**Kick-off: geared joint motor for a walking exoskeleton**

A regional hospital authority is tendering for leg exoskeletons for rehabilitation wards. The leg builder needs one compact geared electric motor that drives either the hip or the knee. We are to supply 1,000 a year.

**What it must do**
- Output torque: 10.2 N m continuous at 288 rpm, and 24.78 N m at stall for seconds. Unloaded top speed: 390 rpm.
- The leg's control software expects eight motor turns to one joint turn, in the same direction.
- Lost motion at the output: 20 arcmin at most.
- With the power off, the patient or therapist must be able to turn the joint.
- Static loads at the output face: 900 N radially and 225 N pulling outward.

**What it must fit**
- At most 100 mm across and 30 mm thick, leads excluded, and at most 400 g.
- Both limb parts bolt on from the same side. Moving link: six M3 on a 25 mm circle. Fixed bracket: a 50 mm land, 0.5 mm behind the output face, with eight M3 on 42.5 mm. Some brackets use eight M2.5 on 55 mm instead, seated 4 mm behind the land.
- Supply: 24 V, 410 W rated. The leg's three-phase driver gives 17.1 A rms per phase continuously and 80 A peak. It has solder pads for the leads and an input for a 10 kilohm thermistor.
- The leg's magnetic angle sensor sits on the axis, about 2 mm off the face away from the output.

**Where it works**
- Between -20 and +65 °C. The leg's own cover keeps out water, dust and fingers.
- Hospital workshops exchange whole drives. Repairs inside them come back to us.

We build small motors and gear drives. We turn, mill, cut gears, stamp, wind and assemble, and have regular suppliers for castings, mouldings, sintered parts, heat treatment, grinding, plating, magnets, bearings and fasteners.

## Design

**What the joint asks of the drive**

1. **Loads inside.** At 8:1 the rotor must give 24.78 / 8 = 3.1 N m at stall, before gear losses. The gearing's fixed member takes the other 21.7 N m, and the bracket all 24.78. At 390 rpm the rotor turns at 3,120 rpm. The 900 N acts at the output face, in front of any bearing, so it also tilts the output.

**Fitting motor and gears into 30 mm**

2. **Gears inside the stator.** The gear set with its bearings is 16 mm long and the wound stator about 12.7 mm. End to end, with 3.5 mm of flange and 4.5 mm of rotor face, they would need about 37 mm. One inside the other, the drive is 25.5 mm thick.

3. **The rotor runs outside.** With a 10.7 mm deep stator and a 2 mm shell, an inner rotor in 100 mm has a gap radius of 37.3 mm. An outer rotor reaches 46.7 mm. Torque goes roughly with the radius squared, so the inner one gives 64% at equal length. I need less than the outer one offers and stop at 87 mm, which saves mass.

4. **One planetary stage, ring fixed.** A sun of 12 teeth and a ring of 84 give 1 + 84/12 = 8, in the same direction. Holding the carrier and taking the output from the ring would reverse the joint and need 96 ring teeth. One stage and no brake leave the joint free to be turned by hand.

**Carrying 900 N inside the bracket's screw circle**

5. **Two 6706 bearings, 12 mm apart.** The next size, 35 x 44, would reach 22 mm radius, but the bracket's M3 holes begin at 19.75 mm. The front bearing carries 900 x 17.5 / 12 = 1,310 N, the rear one 413 N. A caged 6706 is good for about 950 N static, so I specify a full complement of balls: 15.5 x 64 x 1.6² = 2,500 N, a safety of 1.9. C3 clearance leaves room for the aluminium journals to expand when warm.

6. **Pull on the output.** The rear carrier's posts bear on the front bearing's inner ring. Its outer ring bears on a 3 mm lip in the housing. Three M3 screws share the 225 N.

**Teeth that fit below a 37 mm bearing**

7. **Pin circle.** The ring gear holds the rear bearing in a 37.02 mm seat, and a broach must pass through that seat. Planet pins at 10.2 mm radius put the ring's tooth roots at 36.5 mm; at 10.4 mm they would be 37.3 mm. Module 0.4 with profile shifts fits three 37-tooth planets there.

8. **Tooth and pin loads.** Each sun mesh carries 3,100 / (3 x 2.5) = 413 N at stall, and each pin 24,780 / (3 x 10.2) = 810 N. Even without help from the rear carrier, a 4 mm pin sees 810 x 4 / 6.28 = 516 MPa in bending at the flange, which hardened steel bears. Sun and planets are case-hardened 16MnCr5; the ring is quenched and tempered 42CrMo4. I estimate the sun's flank pressure at 1,190 MPa rated and 1,860 MPa at stall.

9. **Lost motion.** Two meshes with 0.03 mm each move a planet's centre by 0.03 mm, and the needles add 0.014 mm: 0.044 / 10.2 is 15 arcmin.

10. **Holding the ring.** Two 2 mm dowels on a 41 mm circle take 21,700 / (2 x 20.5) = 530 N each. Eight M2.5 screws only clamp, because their holes pass 0.65 mm from the front bearing's seat.

**Getting the torque from 24 V**

11. **Many poles, thin iron.** There are 42 magnets facing 36 teeth across a 0.375 mm gap. I estimate 0.96 T under a magnet. A 3 mm tooth then carries 0.96 x 5 / 3 = 1.6 T, and the rotor ring's 1.4 mm wall 0.96 x 2.5 / 1.4 = 1.7 T. Both stay below saturation. The price is 1.1 kHz in the core at top speed.

12. **Five turns a tooth.** Each turn is eight 0.4 mm strands, and twelve coils in series make a phase. With an estimated flux linkage of 1.94 mWb, the rail's 24 / √3 = 13.9 V per phase allows 13.9 / (21 x 0.00194) = 340 rad/s, or 406 rpm at the output. Allowing 5% for gear loss, 17.1 A rms gives about 11 N m. Stall works out at 53 A peak; I allow 60 A for saturation and warm magnets.

13. **Rotor on the carrier.** A 695 on the sun's front end and an MR148 on the rotor hub run in the two carrier halves, 13.5 mm apart. The sun's teeth run out through the front journal, since a round 5 mm journal could not pass the 4.5 mm left between the planets' tips. Epoxy paste bonds the 695 and plugs the tooth gaps; a circlip backs up the bond.

**How each piece is made at 1,000 a year**

- Housing (6061-T6), output flange and rear carrier (7075-T6): turned and milled from bar. This volume doesn't call for casting tools, and the bearing seats need turning anyway. The housing's three seats are turned in one chucking, and so are the rear carrier's two.
- Ring gear: turned, broached right through, then drilled, tapped and reamed.
- Planets and sun: turned, hobbed, hardened, then ground on their running surfaces.
- Rotor spider: turned 7075-T6, with milled windows and a broached spline.
- Rotor ring: turned from S235 tube.
- Laminations: 23,000 a year justify a stamping die. Bonding varnish on the strip joins the stack.
- Bought: bearings, needle cages, pins, washers, screws, circlip, magnets, wire, thermistor, resin, coating powder and the star point's shrink cap.

**Leads and sensing**

Three 2 mm leads leave on the output side, at least 1.4 mm clear of the rotor ring. Black resin beds them on the coil ends, so a pull doesn't reach the strands. The thermistor sits in resin between two coils. A 6 x 2 mm magnet, magnetised across its diameter, stands 0.5 mm proud of the hub for the leg's sensor.

**Assembly and repair**

1. Bake and coat the stack, wind 36 coils, join the star point, bed the leads and thermistor, varnish.
2. Build the gear set: front 6706, pins and 695 on the flange; washers, cages and planets; rear carrier and three screws.
3. Press the dowels into the housing. Put in the gear set, lower the ring gear over it, press on the rear 6706 and tighten the eight screws.
4. Bond the wound core on the housing.
5. Press the sun into the spider with retaining compound in the spline; add the MR148, ring and magnets.
6. Lower the rotor, turning it until the sun meshes. Paste, circlip and encoder magnet follow.

To open the drive, take off the circlip and heat the sun's end. That is work for us, not for a hospital, which frees the whole drive by its limb screws and five wires.

**Check against the brief**

| Target | Verdict |
|---|---|
| 100 x 30 mm | Met: 87 x 25.5 mm |
| 400 g | Met: about 362 g by my sum of the pieces. That misses the 327.3 g I specify: before release, 35 g must come out or that figure be corrected |
| 8:1, same direction | Met: 1 + 84/12 = 8, ring fixed |
| 10.2 N m at 288 rpm within 410 W | To be tested: 308 W at the shaft, about 27 W in the copper; iron loss and heating are open. Through 0.019 m² of surface at 10 W/m²K, 27 W alone means about 140 K above still air, so the bracket must draw heat off; the leg builder has yet to say how much it can |
| 24.78 N m stall | To be tested: about 60 A of the driver's 80 A |
| 390 rpm unloaded | To be tested: 406 rpm by estimate |
| 20 arcmin | To be tested: 15 by calculation |
| Turns by hand | No brake; drag to be tested |
| 900 N, 225 N static | To be tested: safety 1.9 on the front bearing, once its supplier confirms the rating |
| Screw circles | Met, all from the output side: six M3 on 25 mm; eight M3 on 42.5 mm in a 50 mm land, 0.5 mm back; eight M2.5 on 55 mm, 4 mm behind the land |
| -20 to +65 °C | To be tested |
| Driver and sensor connections | Provided; sensor signal to be tested |
| 1,000 a year | Processes suit it; not costed |

**Weak spots and limits**

- With a load factor of 1.5, rated flank pressure is about 1,460 MPa against a limit of 1,500, and at stall 2,270 against 2,400. That is too close for an estimate and stays open: it needs a full gear calculation, and wider teeth if that fails.
- The 900 N is a static load, not one for lasting running at top speed.
- Our thinnest stamped sheet is 0.35 mm; thinner sheet would lose less at 1.1 kHz.
- The coils are open and rely on the leg's cover.
- Bracket screws may enter the M3 holes by 6 mm at most; beyond that they meet the ring gear. The leg builder must still confirm their length.

design.py (build123d, millimetres) builds the pieces and their assembly, and ends with product, the parts list, where each made piece names the folder of its shop programs. Its other words: bodies: what moves as one, the first standing still; joins: how the copies of a body hold; joints: a tree, each at 0 in the pose drawn; flexible: thin and springy; couples: gears, screws, belts and cables; cables: drawn only; order: each copy with the way it comes from, and how far; show: about six seconds of the product at work; stands: false if it is held, hung or bolted down; mounted: what a wall, door or bench holds; part_of: the larger machine; in_place: wound, tied or threaded where it sits; carries: the load of its use; yearly: how many are made in a year; spec: the ratings, loads, sizes and flows of such a product; drives: what moves each axis; tools: tool points with their payload. Part 1 of 2:

FILE: design.py
"""Open-frame exoskeleton joint motor: an outer-rotor brushless motor round an 8:1 planetary reducer."""
import math

from build123d import *


# Levels along the axis, from the output flange's face toward the rotor
OVERALL_D, OVERALL_T = 87, 25.5
AXIS_HEIGHT = OVERALL_D / 2
LAND_AT, STEP_AT, CORE_AT, RIM_AT = 0.5, 4.5, 10, 18  # housing: mounting land, outer step, stator shoulder, open end
BACK_AT = 19.5  # rear face of the carrier and of the ring gear
RING_AT, GEARS_AT, REAR_AT = 6.5, 7.5, 15.5  # the ring gear's front face; the gear room's front and rear wall
SPIDER_AT = 21  # underside of the spokes
EDGE, LEAD = 0.2, 0.3  # broken edges, lead-in chamfers

# Angles about the axis
CLOCK = 16.7  # first spoke, and the housing's first hole
CORE_CLOCK = 141  # the tooth with the index notch
CARRIER_TURN = 67.5  # first planet, from the housing's first hole

# Screws, ISO 4762: thread, pitch, head, head height, key, clearance hole, counterbore
M2_5 = dict(d=2.5, pitch=0.45, head=4.5, high=2.5, key=2, clear=2.7, bore=4.8)
M3 = dict(d=3, pitch=0.5, head=5.5, high=3, key=2.5, clear=3.2, bore=5.8)
HEAD_SUNK = 0.1
RING_SCREW_L, CARRIER_SCREW_L = 6, 10  # all go in with threadlocker
DRILL_POINT = 140

# Bearings. The carrier runs in two 6706-2RS with C3 clearance, for the warm aluminium, and a full complement of balls.
# Static rating by ISO 76: 15.5 x 64 x 1.6^2 = 2500 N (950 N with a cage). 900 N at the flange's face puts 900 x 17.5 / 12 = 1310 N
# on the front one, a safety of 1.9; on a link 5 further out it is 1690 N and 1.5. The pair bears 30 N m of tilt.
BIG_D, BIG_OD, BIG_B = 30, 37, 4
BIG_INNER, BIG_SEAL_D, BIG_OUTER = 32, 33, 35.4
BIG_BALL, BIG_BALLS, SEAL_T, SEAL_SUNK = 1.6, 64, 0.5, 0.15
SMALL_D, SMALL_OD, SMALL_B = 5, 13, 4  # 695-ZZ, on the sun's front end
SMALL_INNER, SMALL_OUTER, SHIELD_SUNK = 7.6, 10.4, 0.25
HUB_BEARING_D, HUB_BEARING_OD, HUB_INNER, HUB_OUTER = 8, 14, 9.2, 12.6  # MR148-ZZ, as wide as the 695, on the rotor's hub
BEARING_EDGE = 0.2
FRONT_BIG_AT, REAR_BIG_AT = GEARS_AT - BIG_B, BACK_AT - BIG_B
FRONT_SMALL_AT, REAR_SMALL_AT = 2.5, 16
FRONT_SHOULDER_D, REAR_SHOULDER_D = 11, 12.5  # behind the small bearings' outer rings
# Each bearing has one tight ring (k5, m5, N7) and one that slips or is bonded, so that none is pressed in through its balls
SEAT_PRESS, JOURNAL_PRESS, SLIP, RETAINED_PLAY = 0.01, 0.008, 0.01, 0.02
BIG_SEAT_D, FRONT_BIG_SEAT, REAR_BIG_SEAT = BIG_D + SEAT_PRESS, BIG_OD + SLIP, BIG_OD + RETAINED_PLAY
FRONT_SMALL_SEAT, REAR_SMALL_SEAT = SMALL_OD - SEAT_PRESS, HUB_BEARING_OD + SLIP

# Circlip, DIN 471 5 x 0.6: it backs up the bond of the sun's front bearing, which keeps the rotor in
CLIP_T, CLIP_GROOVE_D, CLIP_SLOT = 0.6, 4.8, 0.7
CLIP_BACK, CLIP_LUG, CLIP_LUG_W, CLIP_GAP, CLIP_HOLE, CLIP_ANGLE = 1.1, 2.5, 1.7, 0.8, 1, 162
CLIP_EDGE, SUN_CLEAR = 0.8, 0.3  # shaft beyond the groove; room between the front bearing and the sun's teeth

# Gears: 1 + 84 / 12 = 8. Profile shifts bring both meshes to the pins' circle.
# 0.03 of backlash in each mesh and 0.014 of play in the needles give 15 arcmin at the output.
# Flank pressure on the sun at its lowest single contact: 1190 MPa rated and 1860 at stall; with a load factor of 1.5,
# 1460 and 2270, against 1500 for endurance and 2400 static. The contact ratio is 1.2.
# They run in 1.5 g of grease, which isn't drawn
SUN_TEETH, PLANETS, PIN_R = 12, 3, 10.2
PLANET_TEETH, RING_TEETH, MODULE, PRESSURE_ANGLE = 37, 84, 0.4, 20
SUN_SHIFT, THINNING, ROOT_PLAY, TOOTH_LEAD = 0.6, 0.015, 0.1, 0.15
RATIO, ALPHA = 1 + RING_TEETH / SUN_TEETH, math.radians(PRESSURE_ANGLE)


def involute(angle):
    return math.tan(angle) - angle


def mesh_shift(teeth):
    """The shift that sets a pair PIN_R apart; teeth is their sum, or their difference inside a ring."""
    return (involute(math.acos(MODULE * teeth / 2 * math.cos(ALPHA) / PIN_R)) - involute(ALPHA)) * teeth / 2 / math.tan(ALPHA)


PLANET_SHIFT = mesh_shift(SUN_TEETH + PLANET_TEETH) - SUN_SHIFT
RING_SHIFT = mesh_shift(RING_TEETH - PLANET_TEETH) + PLANET_SHIFT
SUN_ROOT_D = MODULE * (SUN_TEETH - 2.5 + 2 * SUN_SHIFT)
PLANET_ROOT_D = MODULE * (PLANET_TEETH - 2.5 + 2 * PLANET_SHIFT)
SUN_TIP_D, PLANET_TIP_D = 2 * (PIN_R - ROOT_PLAY) - PLANET_ROOT_D, 2 * (PIN_R - ROOT_PLAY) - SUN_ROOT_D
RING_TIP_D, RING_ROOT_D = 2 * (PIN_R + ROOT_PLAY) + PLANET_ROOT_D, 2 * (PIN_R + ROOT_PLAY) + PLANET_TIP_D
PLANET_L = 7.5  # the teeth take its whole width
PLANET_BORE = 7.02  # 7 F6, which leaves the needles free on an m6 pin
PIN_D, PIN_L = 4, 18  # ISO 8734
CAGE_L, NEEDLES, NEEDLE_D, NEEDLE_L = 6.8, 7, 1.5, 5  # K 4 x 7 x 7
SHIM_D, SHIM_T = 8, 0.2  # DIN 988
PLANET_AT = (GEARS_AT + REAR_AT - PLANET_L) / 2

# Housing
LAND_D, HOUSING_D, RECESS_D, MOUTH_D = 50, 60, 50, 34.5
CORE_BORE, GLUE_PLAY = 59, 0.05  # the bonded seats of stator and rotor ring each leave 0.025 of offset
RELIEF_W, RELIEF_DEEP = 0.8, 0.25  # under the stator's shoulder
PILOT_DEEP = 2
HOLES = 8
OUTER_PCD, OUTER_TAP, SCALLOP_D = 55, 6, 7
MOUNT_PCD, RING_SCREW_PCD = 42.5, 41  # the ring screws pass 0.65 from the bearing's seat; they only clamp, and the dowels take the shear
HOUSING_L = RIM_AT - LAND_AT

# Ring gear: quenched and tempered steel, drawn into the housing's pilot by eight screws
RING_FLANGE_D, RING_FLANGE_T, SLEEVE_D, SLEEVE_FOOT_R = 46, 5, 40, 0.4
PILOT_PLAY, RING_RECESS_D = 0.03, 37.1  # the pilot is turned to H7/g6; the recess clears the front bearing
RING_TAP, RING_DRILL = 3.3, 4  # the screw holes end inside the flange
VENT_D = 0.9  # lets the bath and the air out of each, at the sleeve's foot
RING_L = BACK_AT - RING_AT
# Two ISO 8734 dowels on the screws' circle take its 21.7 N m at stall: 530 N each, a fifth of their shear strength
DOWELS, DOWEL_D, DOWEL_L, DOWEL_ANGLE = 2, 2, 6, 11.25
DOWEL_REAM, DOWEL_DRILL = 3.2, 3.8

# Carrier
FLANGE_D, FLANGE_PCD, OUTPUT_HOLES = 34, 25, 6
OUTPUT_TAP, OUTPUT_DRILL = 5, 6
FLANGE_RELIEF = 0.3  # keeps the flange off the bearing's seal
POST_TAP, POST_DRILL, POST_BORE, POCKET_D = 6.5, 8, 17, 17
PIN_PRESS, PIN_SLIP, REAM_STOCK, PIN_REAM, PIN_DRILL = 0.02, 0.02, 0.2, 2.7, 3.2
PIN_PILOT_D, DOWEL_PILOT_D = PIN_D - REAM_STOCK, DOWEL_D - REAM_STOCK
POST_L, CARRIER_L = REAR_AT - GEARS_AT, BACK_AT - GEARS_AT

# Rotor
SPOKES, SPOKE_W, SPOKE_T = 8, 4, 2
WINDOW_OD, WINDOW_ID, WINDOW_R = 82.2, 17.5, 2
CONE_FOOT_D, CONE_TOP_D, CONE_H = 16, 12, 2
# The hub runs on down through its bearing and grips the sun over 7.4: a bonded spline, which takes the torque (50 MPa at stall),
# and beyond the broach's chip room a round pilot, which is pressed
BOSS_D, BOSS_H = HUB_BEARING_D + JOURNAL_PRESS, SPIDER_AT - REAR_SMALL_AT
SPLINE_D, SPLINE_MINOR_D, SPLINE_L, SPLINE_PLAY = 5.6, 4.45, 4, 0.04
CHIP_ROOM_D, CHIP_ROOM_W, STUB_D, STUB_PRESS = 5.8, 0.8, 4, 0.015
SPIGOT_ID, SPIGOT_L, COMB_L, NOTCH_PLAY = 82.5, 3, 1, 0.1  # the spigot ends in a comb, whose teeth space the magnets
BAND_ID, BAND_L = 84.2, 12
POLES, MAGNET_W, MAGNET_T, MAGNET_L, MAGNET_EDGE = 42, 5, 1.5, 8, 0.3  # north and south face inward by turns
# The air gap is 0.37, and 0.18 with every fit and tolerance against it
SENSOR_D, SENSOR_T, SENSOR_PLAY = 6, 2, 0.1  # the encoder magnet, magnetised across
SENSOR_AT = OVERALL_T - SENSOR_T
SUN_AT = FRONT_SMALL_AT - CLIP_SLOT - CLIP_EDGE
SUN_L = SENSOR_AT - SENSOR_PLAY - SUN_AT
CENTRE_D, CENTRE_ANGLE = 2.4, 60
REAR_CENTRE_D = 1.6

# Stator: the sheets are baked together by the varnish that they come with, then the stack is coated with green epoxy
TEETH, CORE_D, YOKE_D = 36, 80.4, 62
TOOTH_W = 3  # under its coil, each tooth carries the flux of one pole
SHOE_R, SHOE_W, SLOT_CORNER, NOTCH_D = 39.4, 5.2, 0.2, 0.8
SHEETS, SHEET_T = 23, 0.35
CORE_T = SHEETS * SHEET_T
EPOXY, BARE_D = 0.15, 60.4  # the coat covers slots and end faces; the rim, the bore and a margin round it stay bare
CORE_MID = CORE_AT + CORE_T / 2

# Winding: AabBCcaABbcC three times round, in star; five turns a tooth of eight strands of 0.4 in hand, 0.062 ohm between phases
COIL_FROM_R, COIL_TO_R, COIL_STRAIGHT = 31.2, 39.2, 7  # the coil ends are pressed to a gauge, 0.5 clear of the spokes, and varnished
COIL_W, COIL_BULGE, COIL_BULGE_R = 5.1, 0.6, 36  # width at both ends, and how much wider it is at that radius
RIDGES, RIDGE_RISE = 18, 0.055
CROSS_STRANDS, CROSS_ANGLE, CROSS_R, CROSS_RISE = 4, 22, 34.3, 0.1  # the last turn, where it runs back over the others
CROSSED = (31, 41, 51, 121, 131, 171, 211, 231, 251, 271, 281, 301)  # the teeth on which it does so
# From pair to pair the eight strands run as one link. Each rides over the next phase's, so that they make one ring round the housing,
# which is varnished down on the coil ends. It keeps 0.8 from the housing, and 0.7 from the plane of the outer mounting holes.
LINK_D, LINK_SPAN, LINK_STEP = 1.6, 50, 5
ROPE_R, ROPE_AT, ROPE_LAY, ROPE_TWIST = 32.6, 7, 1, 6  # the ring's middle; a link's distance from it, and its turn in each degree
PAIR_R, PAIR_AT, PAIR_SPAN = 32, 9, 4  # where they cross the slot between the two coils of a pair, and over what angle
PHASES = (291, 311, 331)  # the first teeth of U, V and W
LEAD_D, LEAD_AT = 2, 6.3
LEAD_ROOTS = (((36.3, 291), (35.6, 301), (36.3, 309), (40.2, 315.3)),  # from each coil to the bundle: radius and angle
              ((34.4, 313), (39.4, 317.9)),
              ((33.6, 331), (35, 326), (38.8, 322)))
LEAD_RUN = ((33, -27.8), (36, -29), (39.5, -30.1), (47.5, -31.6), (56.5, -32.6))  # the middle lead: to the right of the axis, and above it
LEAD_ROLL = (0, 25, 60, 60, 60)  # beyond the rim, the outer leads roll over it into a bundle
# Black resin beds the leads on the coil ends, so that a pull doesn't reach the strands: middle, length across the teeth and along them
BED_R, BED_ANGLE, BED_SIZE, BED_TEETH = 37.4, 316, (11, 4.2), (311, 321)
DAB_R, DAB_ANGLE, DAB_SIZE, DAB_TEETH = 37.4, 301, (2.6, 3.8), (301,)
BED_FOOT_AT = 9.5
STAR_ANGLE, STAR_R, STAR_D, STAR_L = 336, 35.3, 3, 6  # the three soldered ends in their cap, tucked between two coils
SPOT_ANGLE, SPOT_TOP, SPOT_EDGE = 316, 20.5, 0.3  # the resin that holds the thermistor
SPOT_OUTLINE = ((31.4, 0.2), (31.8, 1.6), (33.2, 1.9), (34.6, 2.2), (36.4, 1.9), (37.5, 1),
                (37.2, -0.6), (36.3, -1.7), (35, -1.6), (33.6, -2.3), (32, -2))
BEAD_D, BEAD_L, BEAD_R, BEAD_AT, SENSE_D = 1.3, 3, 38, 18.9, 0.5  # the thermistor and its wires


def polar(r, angle):
    return r * math.cos(math.radians(angle)), r * math.sin(math.radians(angle))


def broken(corners):
    """The points of a closed section (r, z); a third number chamfers that corner."""
    points = []
    for before, here, after in zip(corners[-1:] + corners, corners, corners[1:] + corners[:1]):
        if len(here) == 2:
            points.append(here)
            continue
        for other in (before, after):
            share = here[2] / math.dist(here[:2], other[:2])
            points.append(tuple(here[k] + (other[k] - here[k]) * share for k in (0, 1)))
    return points


def section(corners):
    with BuildSketch(Plane.XZ) as half:
        with BuildLine():
            Polyline(broken(corners), close=True)
        make_face()
    return half.sketch


def drilled(thread, tap, drill):
    """A blind tapped hole from z = 0 upward: thread, core hole and the drill's point."""
    major, core = thread["d"] / 2, (thread["d"] - thread["pitch"]) / 2
    point = core / math.tan(math.radians(DRILL_POINT / 2))
    with BuildPart(mode=Mode.PRIVATE) as hole:
        revolve(section([(0, 0), (major, 0), (major, tap), (core, tap), (core, drill), (0, drill + point)]), Axis.Z)
    return hole.part


def reamed(d, pilot_d, ream, drill, lead):
    """A blind pin hole from z = 0 upward: lead-in, reamed seat and flat-bottomed pilot hole."""
    with BuildPart(mode=Mode.PRIVATE) as hole:
        revolve(section([(0, 0), (d / 2 + lead, 0), (d / 2, lead), (d / 2, ream), (pilot_d / 2, ream), (pilot_d / 2, drill), (0, drill)]), Axis.Z)
    return hole.part


def half_tooth(teeth, shift, thinning, r):
    """Half the angle of an involute tooth at radius r; below the base circle the flank is radial."""
    pitch_r, thick = MODULE * teeth / 2, MODULE * (math.pi / 2 + 2 * shift * math.tan(ALPHA)) - thinning
    return math.degrees(thick / 2 / pitch_r + involute(ALPHA) - involute(math.acos(min(pitch_r * math.cos(ALPHA) / r, 1))))


def toothed(teeth, shift, thinning, root_d, tip_d, first=0):
    """A spur gear's outline, with a tooth at the angle first."""
    root, tip = root_d / 2, tip_d / 2
    foot = max(root, MODULE * teeth / 2 * math.cos(ALPHA))
    flank = [(r, half_tooth(teeth, shift, thinning, r)) for r in (foot, 0.6 * foot + 0.4 * tip, tip)]
    with BuildLine(mode=Mode.PRIVATE) as tooth:
        for side in (-1, 1):
            ThreePointArc(*(polar(r, side * half) for r, half in flank))
            if foot > root:
                Line(polar(root, side * flank[0][1]), polar(foot, side * flank[0][1]))
        ThreePointArc(*(polar(tip, side * flank[2][1]) for side in (-1, 0, 1)))
        ThreePointArc(*(polar(root, a) for a in (flank[0][1], 180 / teeth, 360 / teeth - flank[0][1])))
    return Face(Wire([edge.rotate(Axis.Z, first + k * 360 / teeth) for k in range(teeth) for edge in tooth.edges()]))


UP, FLIP = (Align.CENTER, Align.CENTER, Align.MIN), Rot(180, 0, 0)

# Housing, from its mounting land
STEP_Z, SHOULDER_Z = STEP_AT - LAND_AT, CORE_AT - LAND_AT
LIP_Z, PILOT_Z = FRONT_BIG_AT - LAND_AT, RING_AT - LAND_AT
SEAT_D = CORE_BORE - GLUE_PLAY


def make_housing():
    with BuildPart() as housing:
        revolve(section([
            (MOUTH_D / 2, 0, EDGE), (LAND_D / 2, 0, EDGE), (LAND_D / 2, STEP_Z), (HOUSING_D / 2, STEP_Z, EDGE), (HOUSING_D / 2, SHOULDER_Z, EDGE),
            (SEAT_D / 2 - RELIEF_DEEP, SHOULDER_Z), (SEAT_D / 2 - RELIEF_DEEP, SHOULDER_Z + RELIEF_W), (SEAT_D / 2, SHOULDER_Z + RELIEF_W),
            (SEAT_D / 2, HOUSING_L, LEAD), (RECESS_D / 2, HOUSING_L, LEAD), (RECESS_D / 2, PILOT_Z + PILOT_DEEP),
            (RING_FLANGE_D / 2, PILOT_Z + PILOT_DEEP, LEAD), (RING_FLANGE_D / 2, PILOT_Z),
            (FRONT_BIG_SEAT / 2, PILOT_Z, EDGE), (FRONT_BIG_SEAT / 2, LIP_Z), (MOUTH_D / 2, LIP_Z)]), Axis.Z)
        with PolarLocations(OUTER_PCD / 2, HOLES):  # outer mounting holes, tapped from both ends
            Cylinder(SCALLOP_D / 2, STEP_Z, align=UP, mode=Mode.SUBTRACT)
            Cylinder((M2_5["d"] - M2_5["pitch"]) / 2, HOUSING_L, align=UP, mode=Mode.SUBTRACT)
            with Locations((0, 0, STEP_Z), (0, 0, HOUSING_L - OUTER_TAP)):
                Cylinder(M2_5["d"] / 2, OUTER_TAP, align=UP, mode=Mode.SUBTRACT)
        with PolarLocations(MOUNT_PCD / 2, HOLES, 180 / HOLES):  # inner mounting holes
            Cylinder(M3["d"] / 2, PILOT_Z, align=UP, mode=Mode.SUBTRACT)
        with PolarLocations(RING_SCREW_PCD / 2, HOLES):
            Cylinder(M2_5["bore"] / 2, M2_5["high"] + HEAD_SUNK, align=UP, mode=Mode.SUBTRACT)
            Cylinder(M2_5["clear"] / 2, PILOT_Z, align=UP, mode=Mode.SUBTRACT)
        hole = reamed(DOWEL_D, DOWEL_PILOT_D, DOWEL_L / 2, DOWEL_DRILL, EDGE)  # H7 for the m6 dowels
        with PolarLocations(RING_SCREW_PCD / 2, DOWELS, DOWEL_ANGLE), Locations(Pos(0, 0, PILOT_Z) * FLIP):
            add(hole, mode=Mode.SUBTRACT)
    return housing.part


# Ring gear, from the face that lies in the housing
RING_TEETH_Z, RING_SEAT_Z = GEARS_AT - RING_AT, RING_L - BIG_B
PILOT_D = RING_FLANGE_D - PILOT_PLAY


def make_ring_gear():
    with BuildPart() as ring:
        revolve(section([
            (RING_RECESS_D / 2, 0), (PILOT_D / 2, 0, LEAD), (PILOT_D / 2, RING_FLANGE_T, EDGE), (SLEEVE_D / 2, RING_FLANGE_T),
            (SLEEVE_D / 2, RING_L, LEAD), (REAR_BIG_SEAT / 2, RING_L, LEAD), (REAR_BIG_SEAT / 2, RING_SEAT_Z), (RING_TIP_D / 2, RING_SEAT_Z, LEAD),
            (RING_TIP_D / 2, RING_TEETH_Z, LEAD), (RING_RECESS_D / 2, RING_TEETH_Z)]), Axis.Z)
        rims = ring.edges().filter_by(GeomType.CIRCLE).filter_by_position(Axis.Z, RING_FLANGE_T, RING_FLANGE_T)
        fillet(rims.sort_by(SortBy.RADIUS)[0], SLEEVE_FOOT_R)
        gaps = toothed(RING_TEETH, RING_SHIFT, -THINNING, RING_TIP_D - ROOT_PLAY, RING_ROOT_D, 180 / RING_TEETH)
        extrude(gaps, RING_SEAT_Z, dir=(0, 0, 1), mode=Mode.SUBTRACT)
        tapped, seat = drilled(M2_5, RING_TAP, RING_DRILL), reamed(DOWEL_D + PIN_SLIP, DOWEL_PILOT_D, DOWEL_REAM, DOWEL_DRILL, EDGE)
        with PolarLocations(RING_SCREW_PCD / 2, HOLES):
            add(tapped, mode=Mode.SUBTRACT)
            Cylinder(VENT_D / 2, RING_FLANGE_T + SLEEVE_FOOT_R, align=UP, mode=Mode.SUBTRACT)
        with PolarLocations(RING_SCREW_PCD / 2, DOWELS, DOWEL_ANGLE):
            add(seat, mode=Mode.SUBTRACT)
    return ring.part


def make_output_flange():
    with BuildPart() as flange:
        revolve(section([
            (FRONT_SMALL_SEAT / 2, 0, LEAD), (FLANGE_D / 2, 0, EDGE), (FLANGE_D / 2, FRONT_BIG_AT - FLANGE_RELIEF), (BIG_INNER / 2, FRONT_BIG_AT - FLANGE_RELIEF),
            (BIG_INNER / 2, FRONT_BIG_AT), (BIG_SEAT_D / 2, FRONT_BIG_AT), (BIG_SEAT_D / 2, GEARS_AT, LEAD), (FRONT_SHOULDER_D / 2, GEARS_AT),
            (FRONT_SHOULDER_D / 2, FRONT_SMALL_AT + SMALL_B), (FRONT_SMALL_SEAT / 2, FRONT_SMALL_AT + SMALL_B)]), Axis.Z)
        with PolarLocations(PIN_R, PLANETS):
            Cylinder((PIN_D - PIN_PRESS) / 2, GEARS_AT, align=UP, mode=Mode.SUBTRACT)
            Cone(PIN_D / 2 + LEAD, PIN_PILOT_D / 2, LEAD + (PIN_D - PIN_PILOT_D) / 2, align=UP, mode=Mode.SUBTRACT)
        with PolarLocations(FLANGE_PCD / 2, PLANETS, 180 / PLANETS):
            Cylinder(M3["bore"] / 2, M3["high"] + HEAD_SUNK, align=UP, mode=Mode.SUBTRACT)
            Cylinder(M3["clear"] / 2, GEARS_AT, align=UP, mode=Mode.SUBTRACT)
        hole = drilled(M3, OUTPUT_TAP, OUTPUT_DRILL)
        with PolarLocations(FLANGE_PCD / 2, OUTPUT_HOLES, 180 / OUTPUT_HOLES):
            add(hole, mode=Mode.SUBTRACT)
    return flange.part


# Rear carrier, from the ends of its posts; these also trap the front bearing's inner ring
CARRIER_SEAT_Z, CARRIER_SMALL_Z = REAR_BIG_AT - GEARS_AT, REAR_SMALL_AT - GEARS_AT


def make_rear_carrier():
    with BuildPart() as carrier:
        revolve(section([
            (POST_BORE / 2, 0), (BIG_INNER / 2, 0, EDGE), (BIG_INNER / 2, CARRIER_SEAT_Z), (BIG_SEAT_D / 2, CARRIER_SEAT_Z), (BIG_SEAT_D / 2, CARRIER_L, LEAD),
            (REAR_SMALL_SEAT / 2, CARRIER_L, LEAD), (REAR_SMALL_SEAT / 2, CARRIER_SMALL_Z), (REAR_SHOULDER_D / 2, CARRIER_SMALL_Z),
            (REAR_SHOULDER_D / 2, POST_L), (POST_BORE / 2, POST_L)]), Axis.Z)
        seat = reamed(PIN_D + PIN_SLIP, PIN_PILOT_D, PIN_REAM, PIN_DRILL, LEAD)
        with PolarLocations(PIN_R, PLANETS):  # planet pockets and blind pin holes
            Cylinder(POCKET_D / 2, POST_L, align=UP, mode=Mode.SUBTRACT)
            with Locations((0, 0, POST_L)):
                add(seat, mode=Mode.SUBTRACT)
        hole = drilled(M3, POST_TAP, POST_DRILL)
        with PolarLocations(FLANGE_PCD / 2, PLANETS, 180 / PLANETS):
            add(hole, mode=Mode.SUBTRACT)
    return carrier.part


def make_planet():
    with BuildPart() as planet:
        revolve(section([(PLANET_BORE / 2, 0, EDGE), (PLANET_TIP_D / 2, 0, TOOTH_LEAD),
                         (PLANET_TIP_D / 2, PLANET_L, TOOTH_LEAD), (PLANET_BORE / 2, PLANET_L, EDGE)]), Axis.Z)
        teeth = toothed(PLANET_TEETH, PLANET_SHIFT, THINNING, PLANET_ROOT_D, PLANET_TIP_D + ROOT_PLAY)
        extrude(teeth, PLANET_L, dir=(0, 0, 1), mode=Mode.INTERSECT)
    return planet.part


# Sun shaft, from its front end. The tooth gaps run through the front journal, which could not pass the planets' tips without them.
# Once the rotor is home, epoxy paste is pressed in from the front: it bonds the bearing's inner ring and plugs all twelve gaps
# under it, which shuts the gear room. Like all glue it isn't drawn
FRONT_JOURNAL_D, SUN_STUB_D = SMALL_D - RETAINED_PLAY, STUB_D + STUB_PRESS
SUN_FRONT_Z, SUN_REAR_Z = FRONT_SMALL_AT + SMALL_B + SUN_CLEAR - SUN_AT, REAR_SMALL_AT - SUN_CLEAR - SUN_AT
SUN_STOP_Z = REAR_SMALL_AT + SPLINE_L + CHIP_ROOM_W - SUN_AT  # the teeth's ends, on which the hub stops
GROOVE_Z = CLIP_EDGE + CLIP_SLOT
CENTRE_DEEP, REAR_CENTRE_DEEP = (d / 2 / math.tan(math.radians(CENTRE_ANGLE / 2)) for d in (CENTRE_D, REAR_CENTRE_D))
SUN_PHASE = 180 / SUN_TEETH * (PLANET_TEETH % 2)  # a planet with an odd number of teeth meets a gap


def make_sun_shaft():
    with BuildPart() as sun:
        revolve(section([
            (0, CENTRE_DEEP), (CENTRE_D / 2, 0), (FRONT_JOURNAL_D / 2, 0, EDGE), (FRONT_JOURNAL_D / 2, CLIP_EDGE),
            (CLIP_GROOVE_D / 2, CLIP_EDGE), (CLIP_GROOVE_D / 2, GROOVE_Z), (FRONT_JOURNAL_D / 2, GROOVE_Z),
            (FRONT_JOURNAL_D / 2, SUN_FRONT_Z), (SUN_TIP_D / 2, SUN_FRONT_Z, TOOTH_LEAD), (SUN_TIP_D / 2, SUN_REAR_Z),
            (SPLINE_D / 2, SUN_REAR_Z), (SPLINE_D / 2, SUN_STOP_Z, TOOTH_LEAD), (SUN_STUB_D / 2, SUN_STOP_Z), (SUN_STUB_D / 2, SUN_L, EDGE),
            (REAR_CENTRE_D / 2, SUN_L), (0, SUN_L - REAR_CENTRE_DEEP)]), Axis.Z)
        teeth = toothed(SUN_TEETH, SUN_SHIFT, THINNING, SUN_ROOT_D, SUN_TIP_D + ROOT_PLAY)
        extrude(teeth, SUN_L, dir=(0, 0, 1), mode=Mode.INTERSECT)
    return sun.part


# Rotor spider, from the underside of its spokes
SPIGOT_D, SPIGOT_END_Z, NOTCH_W = BAND_ID - GLUE_PLAY, -SPIGOT_L - COMB_L, MAGNET_W + NOTCH_PLAY
SENSOR_Z, BOSS_SEAT_Z = SENSOR_AT - SPIDER_AT, SMALL_B - BOSS_H
SPLINE_END_Z, HUB_STOP_Z = SPLINE_L - BOSS_H, SPLINE_L + CHIP_ROOM_W - BOSS_H


def spline_outline():
    """The hub's bore, which takes the sun's twelve teeth."""
    radii = (SPLINE_MINOR_D / 2, (SPLINE_MINOR_D + SPLINE_D) / 4, SPLINE_D / 2 + SPLINE_PLAY)
    flank = [(r, half_tooth(SUN_TEETH, SUN_SHIFT, THINNING - SPLINE_PLAY, r)) for r in radii]
    corners = [(r, side * half) for side in (-1, 1) for r, half in flank[::-side]]
    return [polar(r, SUN_PHASE + k * 360 / SUN_TEETH + a) for k in range(SUN_TEETH) for r, a in corners]


def window_sketch():
    with BuildSketch(mode=Mode.PRIVATE) as windows:
        Circle(WINDOW_OD / 2)
        Circle(WINDOW_ID / 2, mode=Mode.SUBTRACT)
        with PolarLocations(OVERALL_D / 4, SPOKES):
            Rectangle(OVERALL_D / 2, SPOKE_W, mode=Mode.SUBTRACT)
        fillet(windows.vertices(), WINDOW_R)
    return windows.sketch


def make_rotor_spider():
    with BuildPart() as spider:
        revolve(section([
            (BOSS_D / 2, -BOSS_H, LEAD), (BOSS_D / 2, BOSS_SEAT_Z), (HUB_INNER / 2, BOSS_SEAT_Z), (HUB_INNER / 2, 0),
            (SPIGOT_ID / 2, 0), (SPIGOT_ID / 2, SPIGOT_END_Z),
            (SPIGOT_D / 2, SPIGOT_END_Z, LEAD), (SPIGOT_D / 2, 0), (OVERALL_D / 2, 0), (OVERALL_D / 2, SPOKE_T, LEAD),
            (CONE_FOOT_D / 2, SPOKE_T), (CONE_TOP_D / 2, SPOKE_T + CONE_H), ((SENSOR_D + SENSOR_PLAY) / 2, SPOKE_T + CONE_H, EDGE),
            ((SENSOR_D + SENSOR_PLAY) / 2, SENSOR_Z), (STUB_D / 2, SENSOR_Z), (STUB_D / 2, HUB_STOP_Z, EDGE), (CHIP_ROOM_D / 2, HUB_STOP_Z),
            (CHIP_ROOM_D / 2, SPLINE_END_Z), (SPLINE_MINOR_D / 2, SPLINE_END_Z), (SPLINE_MINOR_D / 2, -BOSS_H, LEAD)]), Axis.Z)
        extrude(window_sketch(), SPOKE_T, dir=(0, 0, 1), mode=Mode.SUBTRACT)
        face = spider.faces().filter_by(Plane.XY).filter_by_position(Axis.Z, SPOKE_T, SPOKE_T).sort_by(SortBy.AREA)[-1]
        chamfer([edge for wire in face.inner_wires() if len(wire.edges()) > 1 for edge in wire.edges()], EDGE)
        with BuildSketch(Plane.XY.offset(-BOSS_H)):
            Polygon(*spline_outline(), align=None)
        extrude(amount=SPLINE_L, mode=Mode.SUBTRACT)
        with Locations((0, 0, SPIGOT_END_Z)), PolarLocations(SPIGOT_ID / 2, POLES):  # a notch for each magnet
            Box(OVERALL_D - SPIGOT_ID, NOTCH_W, COMB_L, align=UP, mode=Mode.SUBTRACT)
    return spider.part


def make_rotor_ring():
    with BuildPart() as band:
        revolve(section([(BAND_ID / 2, 0, EDGE), (OVERALL_D / 2, 0, EDGE), (OVERALL_D / 2, BAND_L), (BAND_ID / 2, BAND_L, LEAD)]), Axis.Z)
    return band.part


def arc_magnet():
    with BuildPart() as magnet:
        with BuildSketch() as segment:
            Circle(SPIGOT_D / 2)
            Circle(SPIGOT_D / 2 - MAGNET_T, mode=Mode.SUBTRACT)
            Rectangle(OVERALL_D, MAGNET_W, align=(Align.MIN, Align.CENTER), mode=Mode.INTERSECT)
            fillet(segment.vertices(), MAGNET_EDGE)
        extrude(amount=MAGNET_L)
    return magnet.part


def make_rotor_magnet_north():
    return arc_magnet()


def make_rotor_magnet_south():
    return arc_magnet()


def make_encoder_magnet():
    with BuildPart() as magnet:
        Cylinder(SENSOR_D / 2, SENSOR_T, align=UP)
        chamfer(magnet.edges().filter_by(GeomType.CIRCLE), EDGE)
    return magnet.part


def slot_outline(coat=0):
    """The slot between the first tooth and the second, inside a coat of that thickness: corners (x, y, radius)."""
    tooth, shoe = TOOTH_W / 2 + coat, SHOE_W / 2 + coat
    side = [(YOKE_D / 2 + coat, tooth, SLOT_CORNER), (SHOE_R - coat, tooth, SLOT_CORNER), (SHOE_R - coat, shoe, 0), (CORE_D / 2 + 0.5, shoe, 0)]
    other = [(*polar(math.hypot(x, y), 360 / TEETH - math.degrees(math.atan2(y, x))), r) for x, y, r in side]
    return side + other[::-1]


def core_sketch():
    with BuildSketch(mode=Mode.PRIVATE) as slot:
        Polygon(*(corner[:2] for corner in slot_outline()), align=None)
        fillet([v for v in slot.vertices() if any(r and math.dist((x, y), (v.X, v.Y)) < 0.01 for x, y, r in slot_outline())], SLOT_CORNER)
    with BuildSketch(mode=Mode.PRIVATE) as core:
        Circle(CORE_D / 2)
        Circle(CORE_BORE / 2, mode=Mode.SUBTRACT)
        with PolarLocations(0, TEETH):
            add(slot.sketch, mode=Mode.SUBTRACT)
        with Locations((CORE_BORE / 2, 0)):  # index notch
            Circle(NOTCH_D / 2, mode=Mode.SUBTRACT)
    return core.sketch


def make_stator_lamination():
    with BuildPart() as lamination:
        extrude(core_sketch(), SHEET_T, dir=(0, 0, 1))
    return lamination.part


def make_core_coat():
    with BuildPart() as coat:
        with BuildSketch(Plane.XY.offset(-EPOXY)):
            Circle(CORE_D / 2)
            Circle(BARE_D / 2, mode=Mode.SUBTRACT)
            with PolarLocations(0, TEETH):
                Polygon(*(corner[:2] for corner in slot_outline(EPOXY)), align=None, mode=Mode.SUBTRACT)
        extrude(amount=CORE_T + 2 * EPOXY)
        extrude(core_sketch(), CORE_T, dir=(0, 0, 1), mode=Mode.SUBTRACT)
    return coat.part


def coil_half_width(r):
    reach = COIL_TO_R - COIL_BULGE_R if r > COIL_BULGE_R else COIL_BULGE_R - COIL_FROM_R
    return (COIL_W + COIL_BULGE * math.cos((r - COIL_BULGE_R) / reach * math.pi / 2) ** 2) / 2


def ridged(start, strands, half_width):
    """Half a section through strands that lie side by side from start outward: each stands out as a ridge."""
    pitch = (COIL_TO_R - COIL_FROM_R) / RIDGES
    spots = [start + k * pitch / 2 for k in range(2 * strands + 1)]
    with BuildSketch(mode=Mode.PRIVATE) as half:
        with BuildLine():
            Polyline((spots[0], 0), *((r, half_width(r) - RIDGE_RISE * (k % 2 == 0)) for k, r in enumerate(spots)), (spots[-1], 0), close=True)
        make_face()
    return half.sketch


def make_coil():  # the wound strands as one body
    half, end = ridged(COIL_FROM_R, RIDGES, coil_half_width), Pos(0, 0, COIL_STRAIGHT / 2)
    with BuildPart() as coil:
        extrude(half, COIL_STRAIGHT / 2, dir=(0, 0, 1))
        mirror(about=Plane.XZ)
        revolve(end * half, Axis(end.position, (1, 0, 0)), 180)
        mirror(about=Plane.XY)
        Box(CORE_D, TOOTH_W + 2 * EPOXY, CORE_T + 2 * EPOXY, mode=Mode.SUBTRACT)
    return coil.part


def make_crossed_coil():
    width, end = CROSS_STRANDS * (COIL_TO_R - COIL_FROM_R) / RIDGES, Location((CROSS_R, 0, COIL_STRAIGHT / 2), (0, 0, CROSS_ANGLE))
    half = ridged(-width / 2, CROSS_STRANDS, lambda r: (COIL_W + COIL_BULGE) / 2 + CROSS_RISE)
    with BuildPart() as coil:
        revolve(end * half, Axis.X.located(end), 180)
        Box(CORE_D, TOOTH_W + 2 * EPOXY, CORE_T + 2 * EPOXY, mode=Mode.SUBTRACT)
        add(make_coil())
    return coil.part


def make_thermistor():
    with BuildPart() as bead:
        Cylinder(BEAD_D / 2, BEAD_L, rotation=(0, 90, 0))
        fillet(bead.edges().filter_by(GeomType.CIRCLE), 0.4 * BEAD_D)
    return bead.part


def make_resin_spot():
    foot, coil, bead = CORE_T / 2 + EPOXY, make_coil(), make_thermistor()
    with BuildPart() as spot:
        with BuildSketch(Plane.XY.offset(foot)):
            with BuildLine():
                Spline(*SPOT_OUTLINE, periodic=True)
            make_face()
        extrude(amount=SPOT_TOP - CORE_MID - foot)
        fillet(spot.faces().sort_by(Axis.Z)[-1].edges(), SPOT_EDGE)
        with PolarLocations(0, 2, -180 / TEETH, 720 / TEETH):
            add(coil, mode=Mode.SUBTRACT)
        with Locations((BEAD_R, 0, BEAD_AT - CORE_MID)):
            add(bead, mode=Mode.SUBTRACT)
    return spot.part


def beside_run(k, aside):
    """A point (right, up) that far to one side of the middle lead."""
    (x, up), way = LEAD_RUN[k], (Vector(LEAD_RUN[min(k + 1, len(LEAD_RUN) - 1)]) - Vector(LEAD_RUN[max(k - 1, 0)])).normalized()
    return x - aside * way.Y, up + aside * way.X


def lead_course(phase):
    """A lead from its coil to the rotor's rim: points (right, up)."""
    return [*(polar(*p) for p in LEAD_ROOTS[phase]), beside_run(0, (phase - 1) * LEAD_D)]


def lead_resin(r, angle, size, teeth, phases):
    """Resin on the ends of those teeth's coils, with those leads half sunk in it."""
    top, coil = LEAD_AT - CORE_MID, make_coil()
    with BuildPart() as resin:
        with BuildSketch(Plane.XY.offset(top)):
            with Locations(polar(r, angle)):
                RectangleRounded(*size, 0.45 * min(size), rotation=angle + 90)
        extrude(amount=BED_FOOT_AT - LEAD_AT, dir=(0, 0, 1))
        fillet(resin.faces().sort_by(Axis.Z)[0].edges(), SPOT_EDGE)
        with Locations(*(Rot(0, 0, tooth) for tooth in teeth)):
            add(coil, mode=Mode.SUBTRACT)
        for phase in phases:
            with BuildLine():
                course = Spline(*((*p, top) for p in lead_course(phase)))
            with BuildSketch(Plane(course @ 0, x_dir=(0, 0, 1), z_dir=course % 0)):
                Circle(LEAD_D / 2)
            sweep(mode=Mode.SUBTRACT)
    return resin.part


def make_lead_bed():
    return lead_resin(BED_R, BED_ANGLE, BED_SIZE, BED_TEETH, range(len(PHASES)))


def make_lead_dab():
    return lead_resin(DAB_R, DAB_ANGLE, DAB_SIZE, DAB_TEETH, [0])


def make_star_point():  # cap, solder and strands as one body
    with BuildPart() as cap:
        Cylinder(STAR_D / 2, STAR_L, rotation=(0, 90, 0))
        fillet(cap.edges().filter_by(GeomType.CIRCLE).sort_by(Axis.X)[-1], 0.4 * STAR_D)
    return cap.part


def make_circlip():
    bore, across = CLIP_GROOVE_D / 2, (CLIP_GAP + CLIP_LUG_W) / 2
    with BuildPart() as clip:
        with BuildSketch():
            with Locations((-0.2 * CLIP_BACK, 0)):  # the ring thins toward its lugs
                Circle(bore + 0.8 * CLIP_BACK)
            Trapezoid(2 * (bore + 0.6 * CLIP_BACK), bore + CLIP_LUG, 80, rotation=-90, align=(Align.CENTER, Align.MIN))
            Circle(bore + CLIP_LUG, mode=Mode.INTERSECT)
            Circle(bore, mode=Mode.SUBTRACT)
            Rectangle(bore + 2 * CLIP_LUG, CLIP_GAP, align=(Align.MIN, Align.CENTER), mode=Mode.SUBTRACT)
            with Locations((bore + CLIP_LUG / 2, 0)), GridLocations(0, 2 * across, 1, 2):  # for the pliers
                Circle(CLIP_HOLE / 2, mode=Mode.SUBTRACT)
        extrude(amount=CLIP_T)
    return clip.part


def make_screw(thread, length):
    with BuildPart() as screw:
        revolve(section([(0, -length), (thread["d"] / 2, -length, 0.12 * thread["d"]), (thread["d"] / 2, 0), (thread["head"] / 2, 0),
                         (thread["head"] / 2, thread["high"], 0.08 * thread["d"]), (0, thread["high"])]), Axis.Z)
        with BuildSketch(Plane.XY.offset(thread["high"])):
            RegularPolygon(thread["key"] / 2, 6, major_radius=False)
        extrude(amount=-0.55 * thread["high"], mode=Mode.SUBTRACT)
    return screw.part


def make_ring_screw():
    return make_screw(M2_5, RING_SCREW_L)


def make_carrier_screw():
    return make_screw(M3, CARRIER_SCREW_L)


def ground_pin(d, length, edge):
    with BuildPart() as pin:
        Cylinder(d / 2, length, align=UP)
        chamfer(pin.edges().filter_by(GeomType.CIRCLE), edge)
    return pin.part


def make_planet_pin():
    return ground_pin(PIN_D, PIN_L, LEAD)


def make_ring_dowel():
    return ground_pin(DOWEL_D, DOWEL_L, EDGE)


def make_thrust_washer():
    with BuildPart() as washer:
        Cylinder(SHIM_D / 2, SHIM_T, align=UP)
        Cylinder(PIN_D / 2 + 0.02, SHIM_T, align=UP, mode=Mode.SUBTRACT)
    return washer.part


def make_needle_cage():
    with BuildPart() as cage:
        with BuildSketch():
            Circle(PLANET_BORE / 2 - EDGE)
            Circle(PIN_D / 2 + EDGE, mode=Mode.SUBTRACT)
        extrude(amount=CAGE_L)
        with Locations((0, 0, CAGE_L / 2)), PolarLocations((PIN_D + PLANET_BORE) / 4, NEEDLES):
            Cylinder(NEEDLE_D / 2, NEEDLE_L)
    return cage.part


BALL_R = (BIG_D + BIG_OD) / 4
SEAL_ROOM = SEAL_SUNK + SEAL_T


def big_ring(fit_d, face_d, land_d):
    """A ring of the 6706: the diameter that fits, where its faces end, and the land beside the balls."""
    with BuildPart() as ring:
        revolve(section([(fit_d / 2, 0, BEARING_EDGE), (face_d / 2, 0), (face_d / 2, SEAL_ROOM), (land_d / 2, SEAL_ROOM), (land_d / 2, BIG_B - SEAL_ROOM),
                         (face_d / 2, BIG_B - SEAL_ROOM), (face_d / 2, BIG_B), (fit_d / 2, BIG_B, BEARING_EDGE)]), Axis.Z)
        with Locations((0, 0, BIG_B / 2)):
            Torus(BALL_R, BIG_BALL * 0.51, mode=Mode.SUBTRACT)
    return ring.part


def make_carrier_bearing_outer():
    return big_ring(BIG_OD, BIG_OUTER, 2 * BALL_R + 0.6 * BIG_BALL)


def make_carrier_bearing_inner():
    return big_ring(BIG_D, BIG_INNER, 2 * BALL_R - 0.6 * BIG_BALL)


def make_carrier_bearing_balls():  # there is no cage: the row of balls as one body
    with BuildPart() as balls:
        with BuildSketch(Plane.XZ):
            with Locations((BALL_R, BIG_B / 2)):
                Rectangle(0.3 * BIG_BALL, 0.3 * BIG_BALL)
        revolve(axis=Axis.Z)
        with Locations((0, 0, BIG_B / 2)), PolarLocations(BALL_R, BIG_BALLS):
            Sphere(BIG_BALL / 2, rotation=(0, 90, 0))
    return balls.part


def make_carrier_bearing_seal():
    with BuildPart() as seal:
        with BuildSketch():
            Circle(BIG_OUTER / 2)
            Circle(BIG_SEAL_D / 2, mode=Mode.SUBTRACT)
        extrude(amount=SEAL_T)
    return seal.part


def shielded_outer(outside_d, face_d, inner_d):
    """A small bearing's outer ring, with its shields and the room between them."""
    shield = inner_d / 2 + 0.1
    with BuildPart() as ring:
        revolve(section([(outside_d / 2, 0, BEARING_EDGE), (face_d / 2, 0), (face_d / 2, SHIELD_SUNK), (shield, SHIELD_SUNK),
                         (shield, SMALL_B - SHIELD_SUNK), (face_d / 2, SMALL_B - SHIELD_SUNK), (face_d / 2, SMALL_B),
                         (outside_d / 2, SMALL_B, BEARING_EDGE)]), Axis.Z)
    return ring.part


def shielded_inner(bore, inner_d):
    with BuildPart() as ring:
        revolve(section([(bore / 2, 0, BEARING_EDGE), (inner_d / 2, 0), (inner_d / 2, SMALL_B), (bore / 2, SMALL_B, BEARING_EDGE)]), Axis.Z)
    return ring.part


def make_sun_bearing_outer():
    return shielded_outer(SMALL_OD, SMALL_OUTER, SMALL_INNER)


def make_sun_bearing_inner():
    return shielded_inner(SMALL_D, SMALL_INNER)


def make_hub_bearing_outer():
    return shielded_outer(HUB_BEARING_OD, HUB_OUTER, HUB_INNER)


def make_hub_bearing_inner():
    return shielded_inner(HUB_BEARING_D, HUB_INNER)


FRAME = Location((0, 0, AXIS_HEIGHT), (90, 0, 0))  # the axis lies along y, with the rotor toward -y
CARRIER_CLOCK = CLOCK + CARRIER_TURN
PIN_ANGLES = [CARRIER_CLOCK + k * 360 / PLANETS for k in range(PLANETS)]
PLANET_SPIN = 180 / PLANET_TEETH - CARRIER_TURN * RING_TEETH / PLANET_TEETH
PLAIN = [angle for angle in range(CORE_CLOCK % (360 // TEETH), 360, 360 // TEETH) if angle not in CROSSED]
STAR_AT = CORE_MID - COIL_STRAIGHT / 2 - max(  # where the cap meets both coils' round ends
    math.sqrt((coil_half_width(r) + STAR_D / 2) ** 2 - polar(r, 180 / TEETH)[1] ** 2) for r in range(PAIR_R, COIL_BULGE_R + 1))
BIG_LEVELS, MAGNET_AT = (FRONT_BIG_AT, REAR_BIG_AT), SPIDER_AT - SPIGOT_L - MAGNET_L


def at(level, angle=0, r=0):
    return FRAME * Rot(0, 0, angle) * Pos(r, 0, level)

if __name__ == "__main__":
    lamination, coil, crossed_coil = make_stator_lamination(), make_coil(), make_crossed_coil()
    north, south = make_rotor_magnet_north(), make_rotor_magnet_south()
    planet, pin, cage, washer = make_planet(), make_planet_pin(), make_needle_cage(), make_thrust_washer()
    ring_screw, carrier_screw, dowel = make_ring_screw(), make_carrier_screw(), make_ring_dowel()
    big_outer, big_inner, balls, seal = make_carrier_bearing_outer(), make_carrier_bearing_inner(), make_carrier_bearing_balls(), make_carrier_bearing_seal()
    assembly = Compound(children=[
        at(LAND_AT, CLOCK) * make_housing(),  # Housing-1
        at(RING_AT, CLOCK) * make_ring_gear(),  # Ring gear-1
        *[at(RING_AT - DOWEL_L / 2, CLOCK + DOWEL_ANGLE + k * 360 / DOWELS, RING_SCREW_PCD / 2) * dowel for k in range(DOWELS)],  # Ring dowel
        *[at(LAND_AT + M2_5["high"] + HEAD_SUNK, CLOCK + k * 360 / HOLES, RING_SCREW_PCD / 2) * FLIP * ring_screw for k in range(HOLES)],  # Ring screw
        *[at(CORE_AT + k * SHEET_T, CORE_CLOCK) * lamination for k in range(SHEETS)],  # Stator lamination
        at(CORE_AT, CORE_CLOCK) * make_core_coat(),  # Core coat-1
        *[at(CORE_MID, a) * coil for a in PLAIN],  # Coil
        *[at(CORE_MID, a) * crossed_coil for a in CROSSED],  # Crossed coil
        at(BEAD_AT, SPOT_ANGLE, BEAD_R) * make_thermistor(),  # Thermistor-1
        at(CORE_MID, SPOT_ANGLE) * make_resin_spot(),  # Resin spot-1
        at(CORE_MID) * make_lead_bed(),  # Lead bed-1
        at(CORE_MID) * make_lead_dab(),  # Lead dab-1
        at(STAR_AT, STAR_ANGLE, STAR_R) * make_star_point(),  # Star point-1
        *[at(level) * big_outer for level in BIG_LEVELS],  # Carrier bearing outer
        *[at(level) * big_inner for level in BIG_LEVELS],  # Carrier bearing inner
        *[at(level) * balls for level in BIG_LEVELS],  # Carrier bearing balls
        *[at(level + z) * seal for level in BIG_LEVELS for z in (SEAL_SUNK, BIG_B - SEAL_ROOM)],  # Carrier bearing seal
        at(0, CARRIER_CLOCK) * make_output_flange(),  # Output flange-1
        at(GEARS_AT, CARRIER_CLOCK) * make_rear_carrier(),  # Rear carrier-1
        *[at(M3["high"] + HEAD_SUNK, a + 180 / PLANETS, FLANGE_PCD / 2) * FLIP * carrier_screw for a in PIN_ANGLES],  # Carrier screw
        *[at(HEAD_SUNK, a, PIN_R) * pin for a in PIN_ANGLES],  # Planet pin
        *[at(level, a, PIN_R) * washer for level in (GEARS_AT, REAR_AT - SHIM_T) for a in PIN_ANGLES],  # Thrust washer
        *[at(PLANET_AT + (PLANET_L - CAGE_L) / 2, a, PIN_R) * cage for a in PIN_ANGLES],  # Needle cage
        *[at(PLANET_AT, a, PIN_R) * Rot(0, 0, PLANET_SPIN) * planet for a in PIN_ANGLES],  # Planet
        at(FRONT_SMALL_AT) * make_sun_bearing_outer(),  # Sun bearing outer-1
        at(FRONT_SMALL_AT) * make_sun_bearing_inner(),  # Sun bearing inner-1
        at(REAR_SMALL_AT) * make_hub_bearing_outer(),  # Hub bearing outer-1
        at(REAR_SMALL_AT) * make_hub_bearing_inner(),  # Hub bearing inner-1
        at(SUN_AT, CLOCK + RATIO * CARRIER_TURN + SUN_PHASE) * make_sun_shaft(),  # Sun shaft-1
        at(FRONT_SMALL_AT - CLIP_T, CLIP_ANGLE) * make_circlip(),  # Circlip-1
        at(SPIDER_AT, CLOCK) * make_rotor_spider(),  # Rotor spider-1
        at(SPIDER_AT - BAND_L) * make_rotor_ring(),  # Rotor ring-1
        *[at(MAGNET_AT, CLOCK + k * 360 / POLES) * north for k in range(0, POLES, 2)],  # Rotor magnet north
        *[at(MAGNET_AT, CLOCK + k * 360 / POLES) * south for k in range(1, POLES, 2)],  # Rotor magnet south
        at(SENSOR_AT) * make_encoder_magnet(),  # Encoder magnet-1
    ])


def copies(name, count, first=1):
    return [f"{name}-{k}" for k in range(first, first + count)]


def point(level, angle=0, r=0):
    x, up = polar(r, angle)
    return [x, -level, AXIS_HEIGHT + up]


def big_bearing(k):
    return [f"Carrier bearing {part}-{k}" for part in ("outer", "inner", "balls")] + copies("Carrier bearing seal", 2, 2 * k - 1)


def small_bearing(name):
    return [f"{name} bearing outer-1", f"{name} bearing inner-1"]


def coil_at(angle):
    return f"Crossed coil-{CROSSED.index(angle) + 1}" if angle in CROSSED else f"Coil-{PLAIN.index(angle) + 1}"


def cable(d, finish, points):
    ways = [(Vector(b) - Vector(a)).normalized() for a, b in zip(points[:1] + points, points[1:] + points[-1:])]
    return {"d": d, "finish": finish, "through": [["stator", p, list(way)] for p, way in zip(points, ways)]}


def on_coil(angle, r):
    """Where strands enter a coil's end."""
    return point(CORE_MID - COIL_STRAIGHT / 2 - coil_half_width(r), angle, r)


def lane(start, span):
    """A link's points from the coil at start, up to the last one before that span's end."""
    turned = [(gone, polar(ROPE_LAY, (gone - LINK_SPAN / 2) * ROPE_TWIST)) for gone in range(LINK_STEP, span, LINK_STEP)]
    return [on_coil(start, ROPE_R - ROPE_LAY), *(point(ROPE_AT - lift, start - gone, ROPE_R + out) for gone, (lift, out) in turned)]


def phase_links(first):
    """Twelve coils in series, in six pairs, and on into the open end of the star point's cap."""
    pitch = 360 // TEETH
    pairs = [(first - 6 * k * pitch, first - (6 * k + 1) * pitch) for k in range(TEETH // 6)]
    last = pairs[-1][1]
    runs = [*([point(PAIR_AT, (a + b + side * PAIR_SPAN) / 2, PAIR_R) for side in (1, -1)] for a, b in pairs),
            *([*lane(b, LINK_SPAN), on_coil(b - LINK_SPAN, ROPE_R + ROPE_LAY)] for a, b in pairs[:-1]),
            [*lane(last, (last - STAR_ANGLE) % 360), point(STAR_AT, STAR_ANGLE, STAR_R - STAR_L / 2)]]
    return [cable(LINK_D, "copper", run) for run in runs]


def placed(spot, level):
    return [spot[0], -level, AXIS_HEIGHT + spot[1]]


def phase_lead(phase):
    (r, angle), side = LEAD_ROOTS[phase][0], phase - 1
    rolled = [polar(LEAD_D, roll) for roll in LEAD_ROLL]
    return cable(LEAD_D, "copper", [on_coil(angle, r), *(placed(spot, LEAD_AT) for spot in lead_course(phase)[1:-1]),
                                    *(placed(beside_run(k, side * aside), LEAD_AT + abs(side) * rise) for k, (aside, rise) in enumerate(rolled))])


def thermistor_wire(side):
    """Down the slot, then out in a groove between two phase leads."""
    r, touch = BEAD_R + 0.5 + side * SENSE_D / 2, (LEAD_D + SENSE_D) / 2
    slot, nest = [point(h, SPOT_ANGLE, r) for h in (BEAD_AT - BEAD_D / 2, CORE_MID, BED_FOOT_AT)], math.degrees(math.acos(LEAD_D / 2 / touch))
    groove = [polar(touch, roll + nest) if roll + nest < 90 else (SENSE_D / 2, polar(LEAD_D, roll)[1] + LEAD_D / 2) for roll in LEAD_ROLL]
    return cable(SENSE_D, "#e0707a plastic", [*slot, point(LEAD_AT + touch + SENSE_D / 2, SPOT_ANGLE + 1.5 + side, r + 1.5),
                                              *(placed(beside_run(k, side * aside), LEAD_AT + rise) for k, (aside, rise) in enumerate(groove))])


ROTOR_SIDE, OUTPUT_SIDE = [0, -1, 0], [0, 1, 0]
RATED_NM, STALL_NM, TOP_RPM, RADIAL_N, AXIAL_N = 10.2, 24.78, 390, 900, 225
BIG_NAME = "ball bearing 6706-2RS C3, full complement, 30 x 37 x 4, static rating 2.5 kN"
HUB_NAME = "ball bearing MR148-ZZ, 8 x 14 x 4"
NORTH, SOUTH = copies("Rotor magnet north", POLES // 2), copies("Rotor magnet south", POLES // 2)
STACK = copies("Stator lamination", SHEETS)
RESIN = {"bought": "black epoxy resin, heat-conducting", "material": "epoxy resin", "finish": "#26282b plastic"}
POLE = {"material": "neodymium", "finish": "nickel", "grams": 0.45}
COILS = [coil_at((first - (pair + k) * 360 // TEETH) % 360) for first in PHASES for pair in range(0, TEETH, 6) for k in (0, 1)]  # as they are wound
WIRE = {"bought": "enamelled copper winding wire 0.4, class 180, 1.1 m", "material": "copper", "finish": "copper", "grams": 1.2}

product = {
    "name": "Exoskeleton joint motor, 87 mm, 8:1",
    "yearly": 1000,
    "part_of": "exoskeleton leg",
    "stands": False,
    "mounted": ["Housing-1"],
    "pieces": {
        "Housing": {"folder": "housing", "material": "aluminium 6061-T6", "finish": "aluminium"},
        "Ring gear": {"folder": "ring_gear", "material": "alloy steel 42CrMo4", "finish": "#80838a steel"},
        "Output flange": {"folder": "output_flange", "material": "aluminium 7075-T6", "finish": "aluminium"},
        "Rear carrier": {"folder": "rear_carrier", "material": "aluminium 7075-T6", "finish": "aluminium"},
        "Planet": {"folder": "planet", "material": "case-hardening steel 16MnCr5", "finish": "steel"},
        "Sun shaft": {"folder": "sun_shaft", "material": "case-hardening steel 16MnCr5", "finish": "steel"},
        "Rotor spider": {"folder": "rotor_spider", "material": "aluminium 7075-T6", "finish": "aluminium"},
        "Rotor ring": {"folder": "rotor_ring", "material": "mild steel S235", "finish": "blackened steel"},
        "Stator lamination": {"folder": "stator_lamination", "material": "electrical steel M270-35A", "finish": "#80838a steel"},
        # Only the powder is bought: the heated stack, masked at rim and bore, is dipped in it, cured and tested at 500 V before it is wound
        "Core coat": {"bought": "green epoxy resin, insulating coating powder, class F", "material": "epoxy resin", "finish": "#3d5a24 plastic", "grams": 2},
        "Coil": WIRE,  # only the wire is bought: it is wound on its tooth by hand
        "Crossed coil": WIRE,
        "Thermistor": {"bought": "NTC thermistor 10 kOhm, bead 1.3 x 3 with leads", "material": "glass", "finish": "#a98468 plastic", "grams": 0.01},
        "Resin spot": {**RESIN, "grams": 0.05},
        "Lead bed": {**RESIN, "grams": 0.1},
        "Lead dab": {**RESIN, "grams": 0.02},
        "Star point": {"bought": "clear heat-shrink cap, 3 x 6 as shrunk", "material": "solder in a shrink cap", "finish": "#c98f6e plastic", "grams": 0.2},
        "Rotor magnet north": {"bought": "arc magnet NdFeB N45SH, 5 x 1.5 x 8, magnetised radially, north on the inner face", **POLE},
        "Rotor magnet south": {"bought": "arc magnet NdFeB N45SH, 5 x 1.5 x 8, magnetised radially, south on the inner face", **POLE},
        "Encoder magnet": {"bought": f"disc magnet NdFeB N35SH, {SENSOR_D} x {SENSOR_T}, magnetised across its diameter", "material": "neodymium",
                           "finish": "nickel", "grams": 0.42},
        "Circlip": {"bought": "shaft circlip DIN 471 5 x 0.6, groove 4.8 x 0.7", "material": "spring steel", "finish": "blackened spring steel",
                    "grams": 0.09, "flexible": True},
        "Ring screw": {"bought": f"ISO4762 M2.5x{RING_SCREW_L}", "finish": "#6b665c steel"},
        "Carrier screw": {"bought": f"ISO4762 M3x{CARRIER_SCREW_L}", "finish": "blackened steel"},
        "Planet pin": {"bought": "hardened dowel pin 4 m6 x 18, steel, ISO 8734", "material": "hardened steel, 60 HRC", "finish": "ground steel", "grams": 1.77},
        "Ring dowel": {"bought": "hardened dowel pin 2 m6 x 6, steel, ISO 8734", "material": "hardened steel, 60 HRC", "finish": "ground steel", "grams": 0.15},
        "Thrust washer": {"bought": "shim ring 4 x 8 x 0.2, hardened steel, DIN 988", "material": "spring steel", "finish": "steel", "grams": 0.06},
        "Needle cage": {"bought": "needle roller bearing cage K 4 x 7 x 7 TN", "material": "bearing steel needles in a polyamide cage", "finish": "bright steel", "grams": 0.55},
        "Carrier bearing outer": {"bought": BIG_NAME, "material": "bearing steel", "finish": "ground steel", "grams": 3.3},
        "Carrier bearing inner": {"bought": BIG_NAME, "material": "bearing steel", "finish": "ground steel", "grams": 3.1},
        "Carrier bearing balls": {"bought": BIG_NAME, "material": "bearing steel", "finish": "bright steel", "grams": 1.1},
        "Carrier bearing seal": {"bought": BIG_NAME, "material": "rubber NBR", "finish": "black rubber", "grams": 0.1},
        "Sun bearing outer": {"bought": "BEARING 695", "finish": "ground steel"},
        "Sun bearing inner": {"bought": "BEARING 695", "finish": "ground steel"},
        "Hub bearing outer": {"bought": HUB_NAME, "material": "bearing steel", "finish": "ground steel", "grams": 1.7},
        "Hub bearing inner": {"bought": HUB_NAME, "material": "bearing steel", "finish": "ground steel", "grams": 0.5},
    },
    "bodies": {  # balls and needle cages go with their outer rings, though they go round at speeds of their own
        "stator": ["Housing-1"],
        "carrier": ["Output flange-1", "Rear carrier-1", *copies("Carrier screw", PLANETS), *copies("Planet pin", PLANETS), *copies("Thrust washer", 2 * PLANETS),
                    *copies("Carrier bearing inner", 2), "Sun bearing outer-1", "Hub bearing outer-1"],
        "rotor": ["Sun shaft-1", "Rotor spider-1", "Rotor ring-1", "Encoder magnet-1", "Circlip-1", *NORTH, *SOUTH, "Sun bearing inner-1", "Hub bearing inner-1"],
        **{f"planet {k}": [f"Planet-{k}", f"Needle cage-{k}"] for k in range(1, PLANETS + 1)},
    },
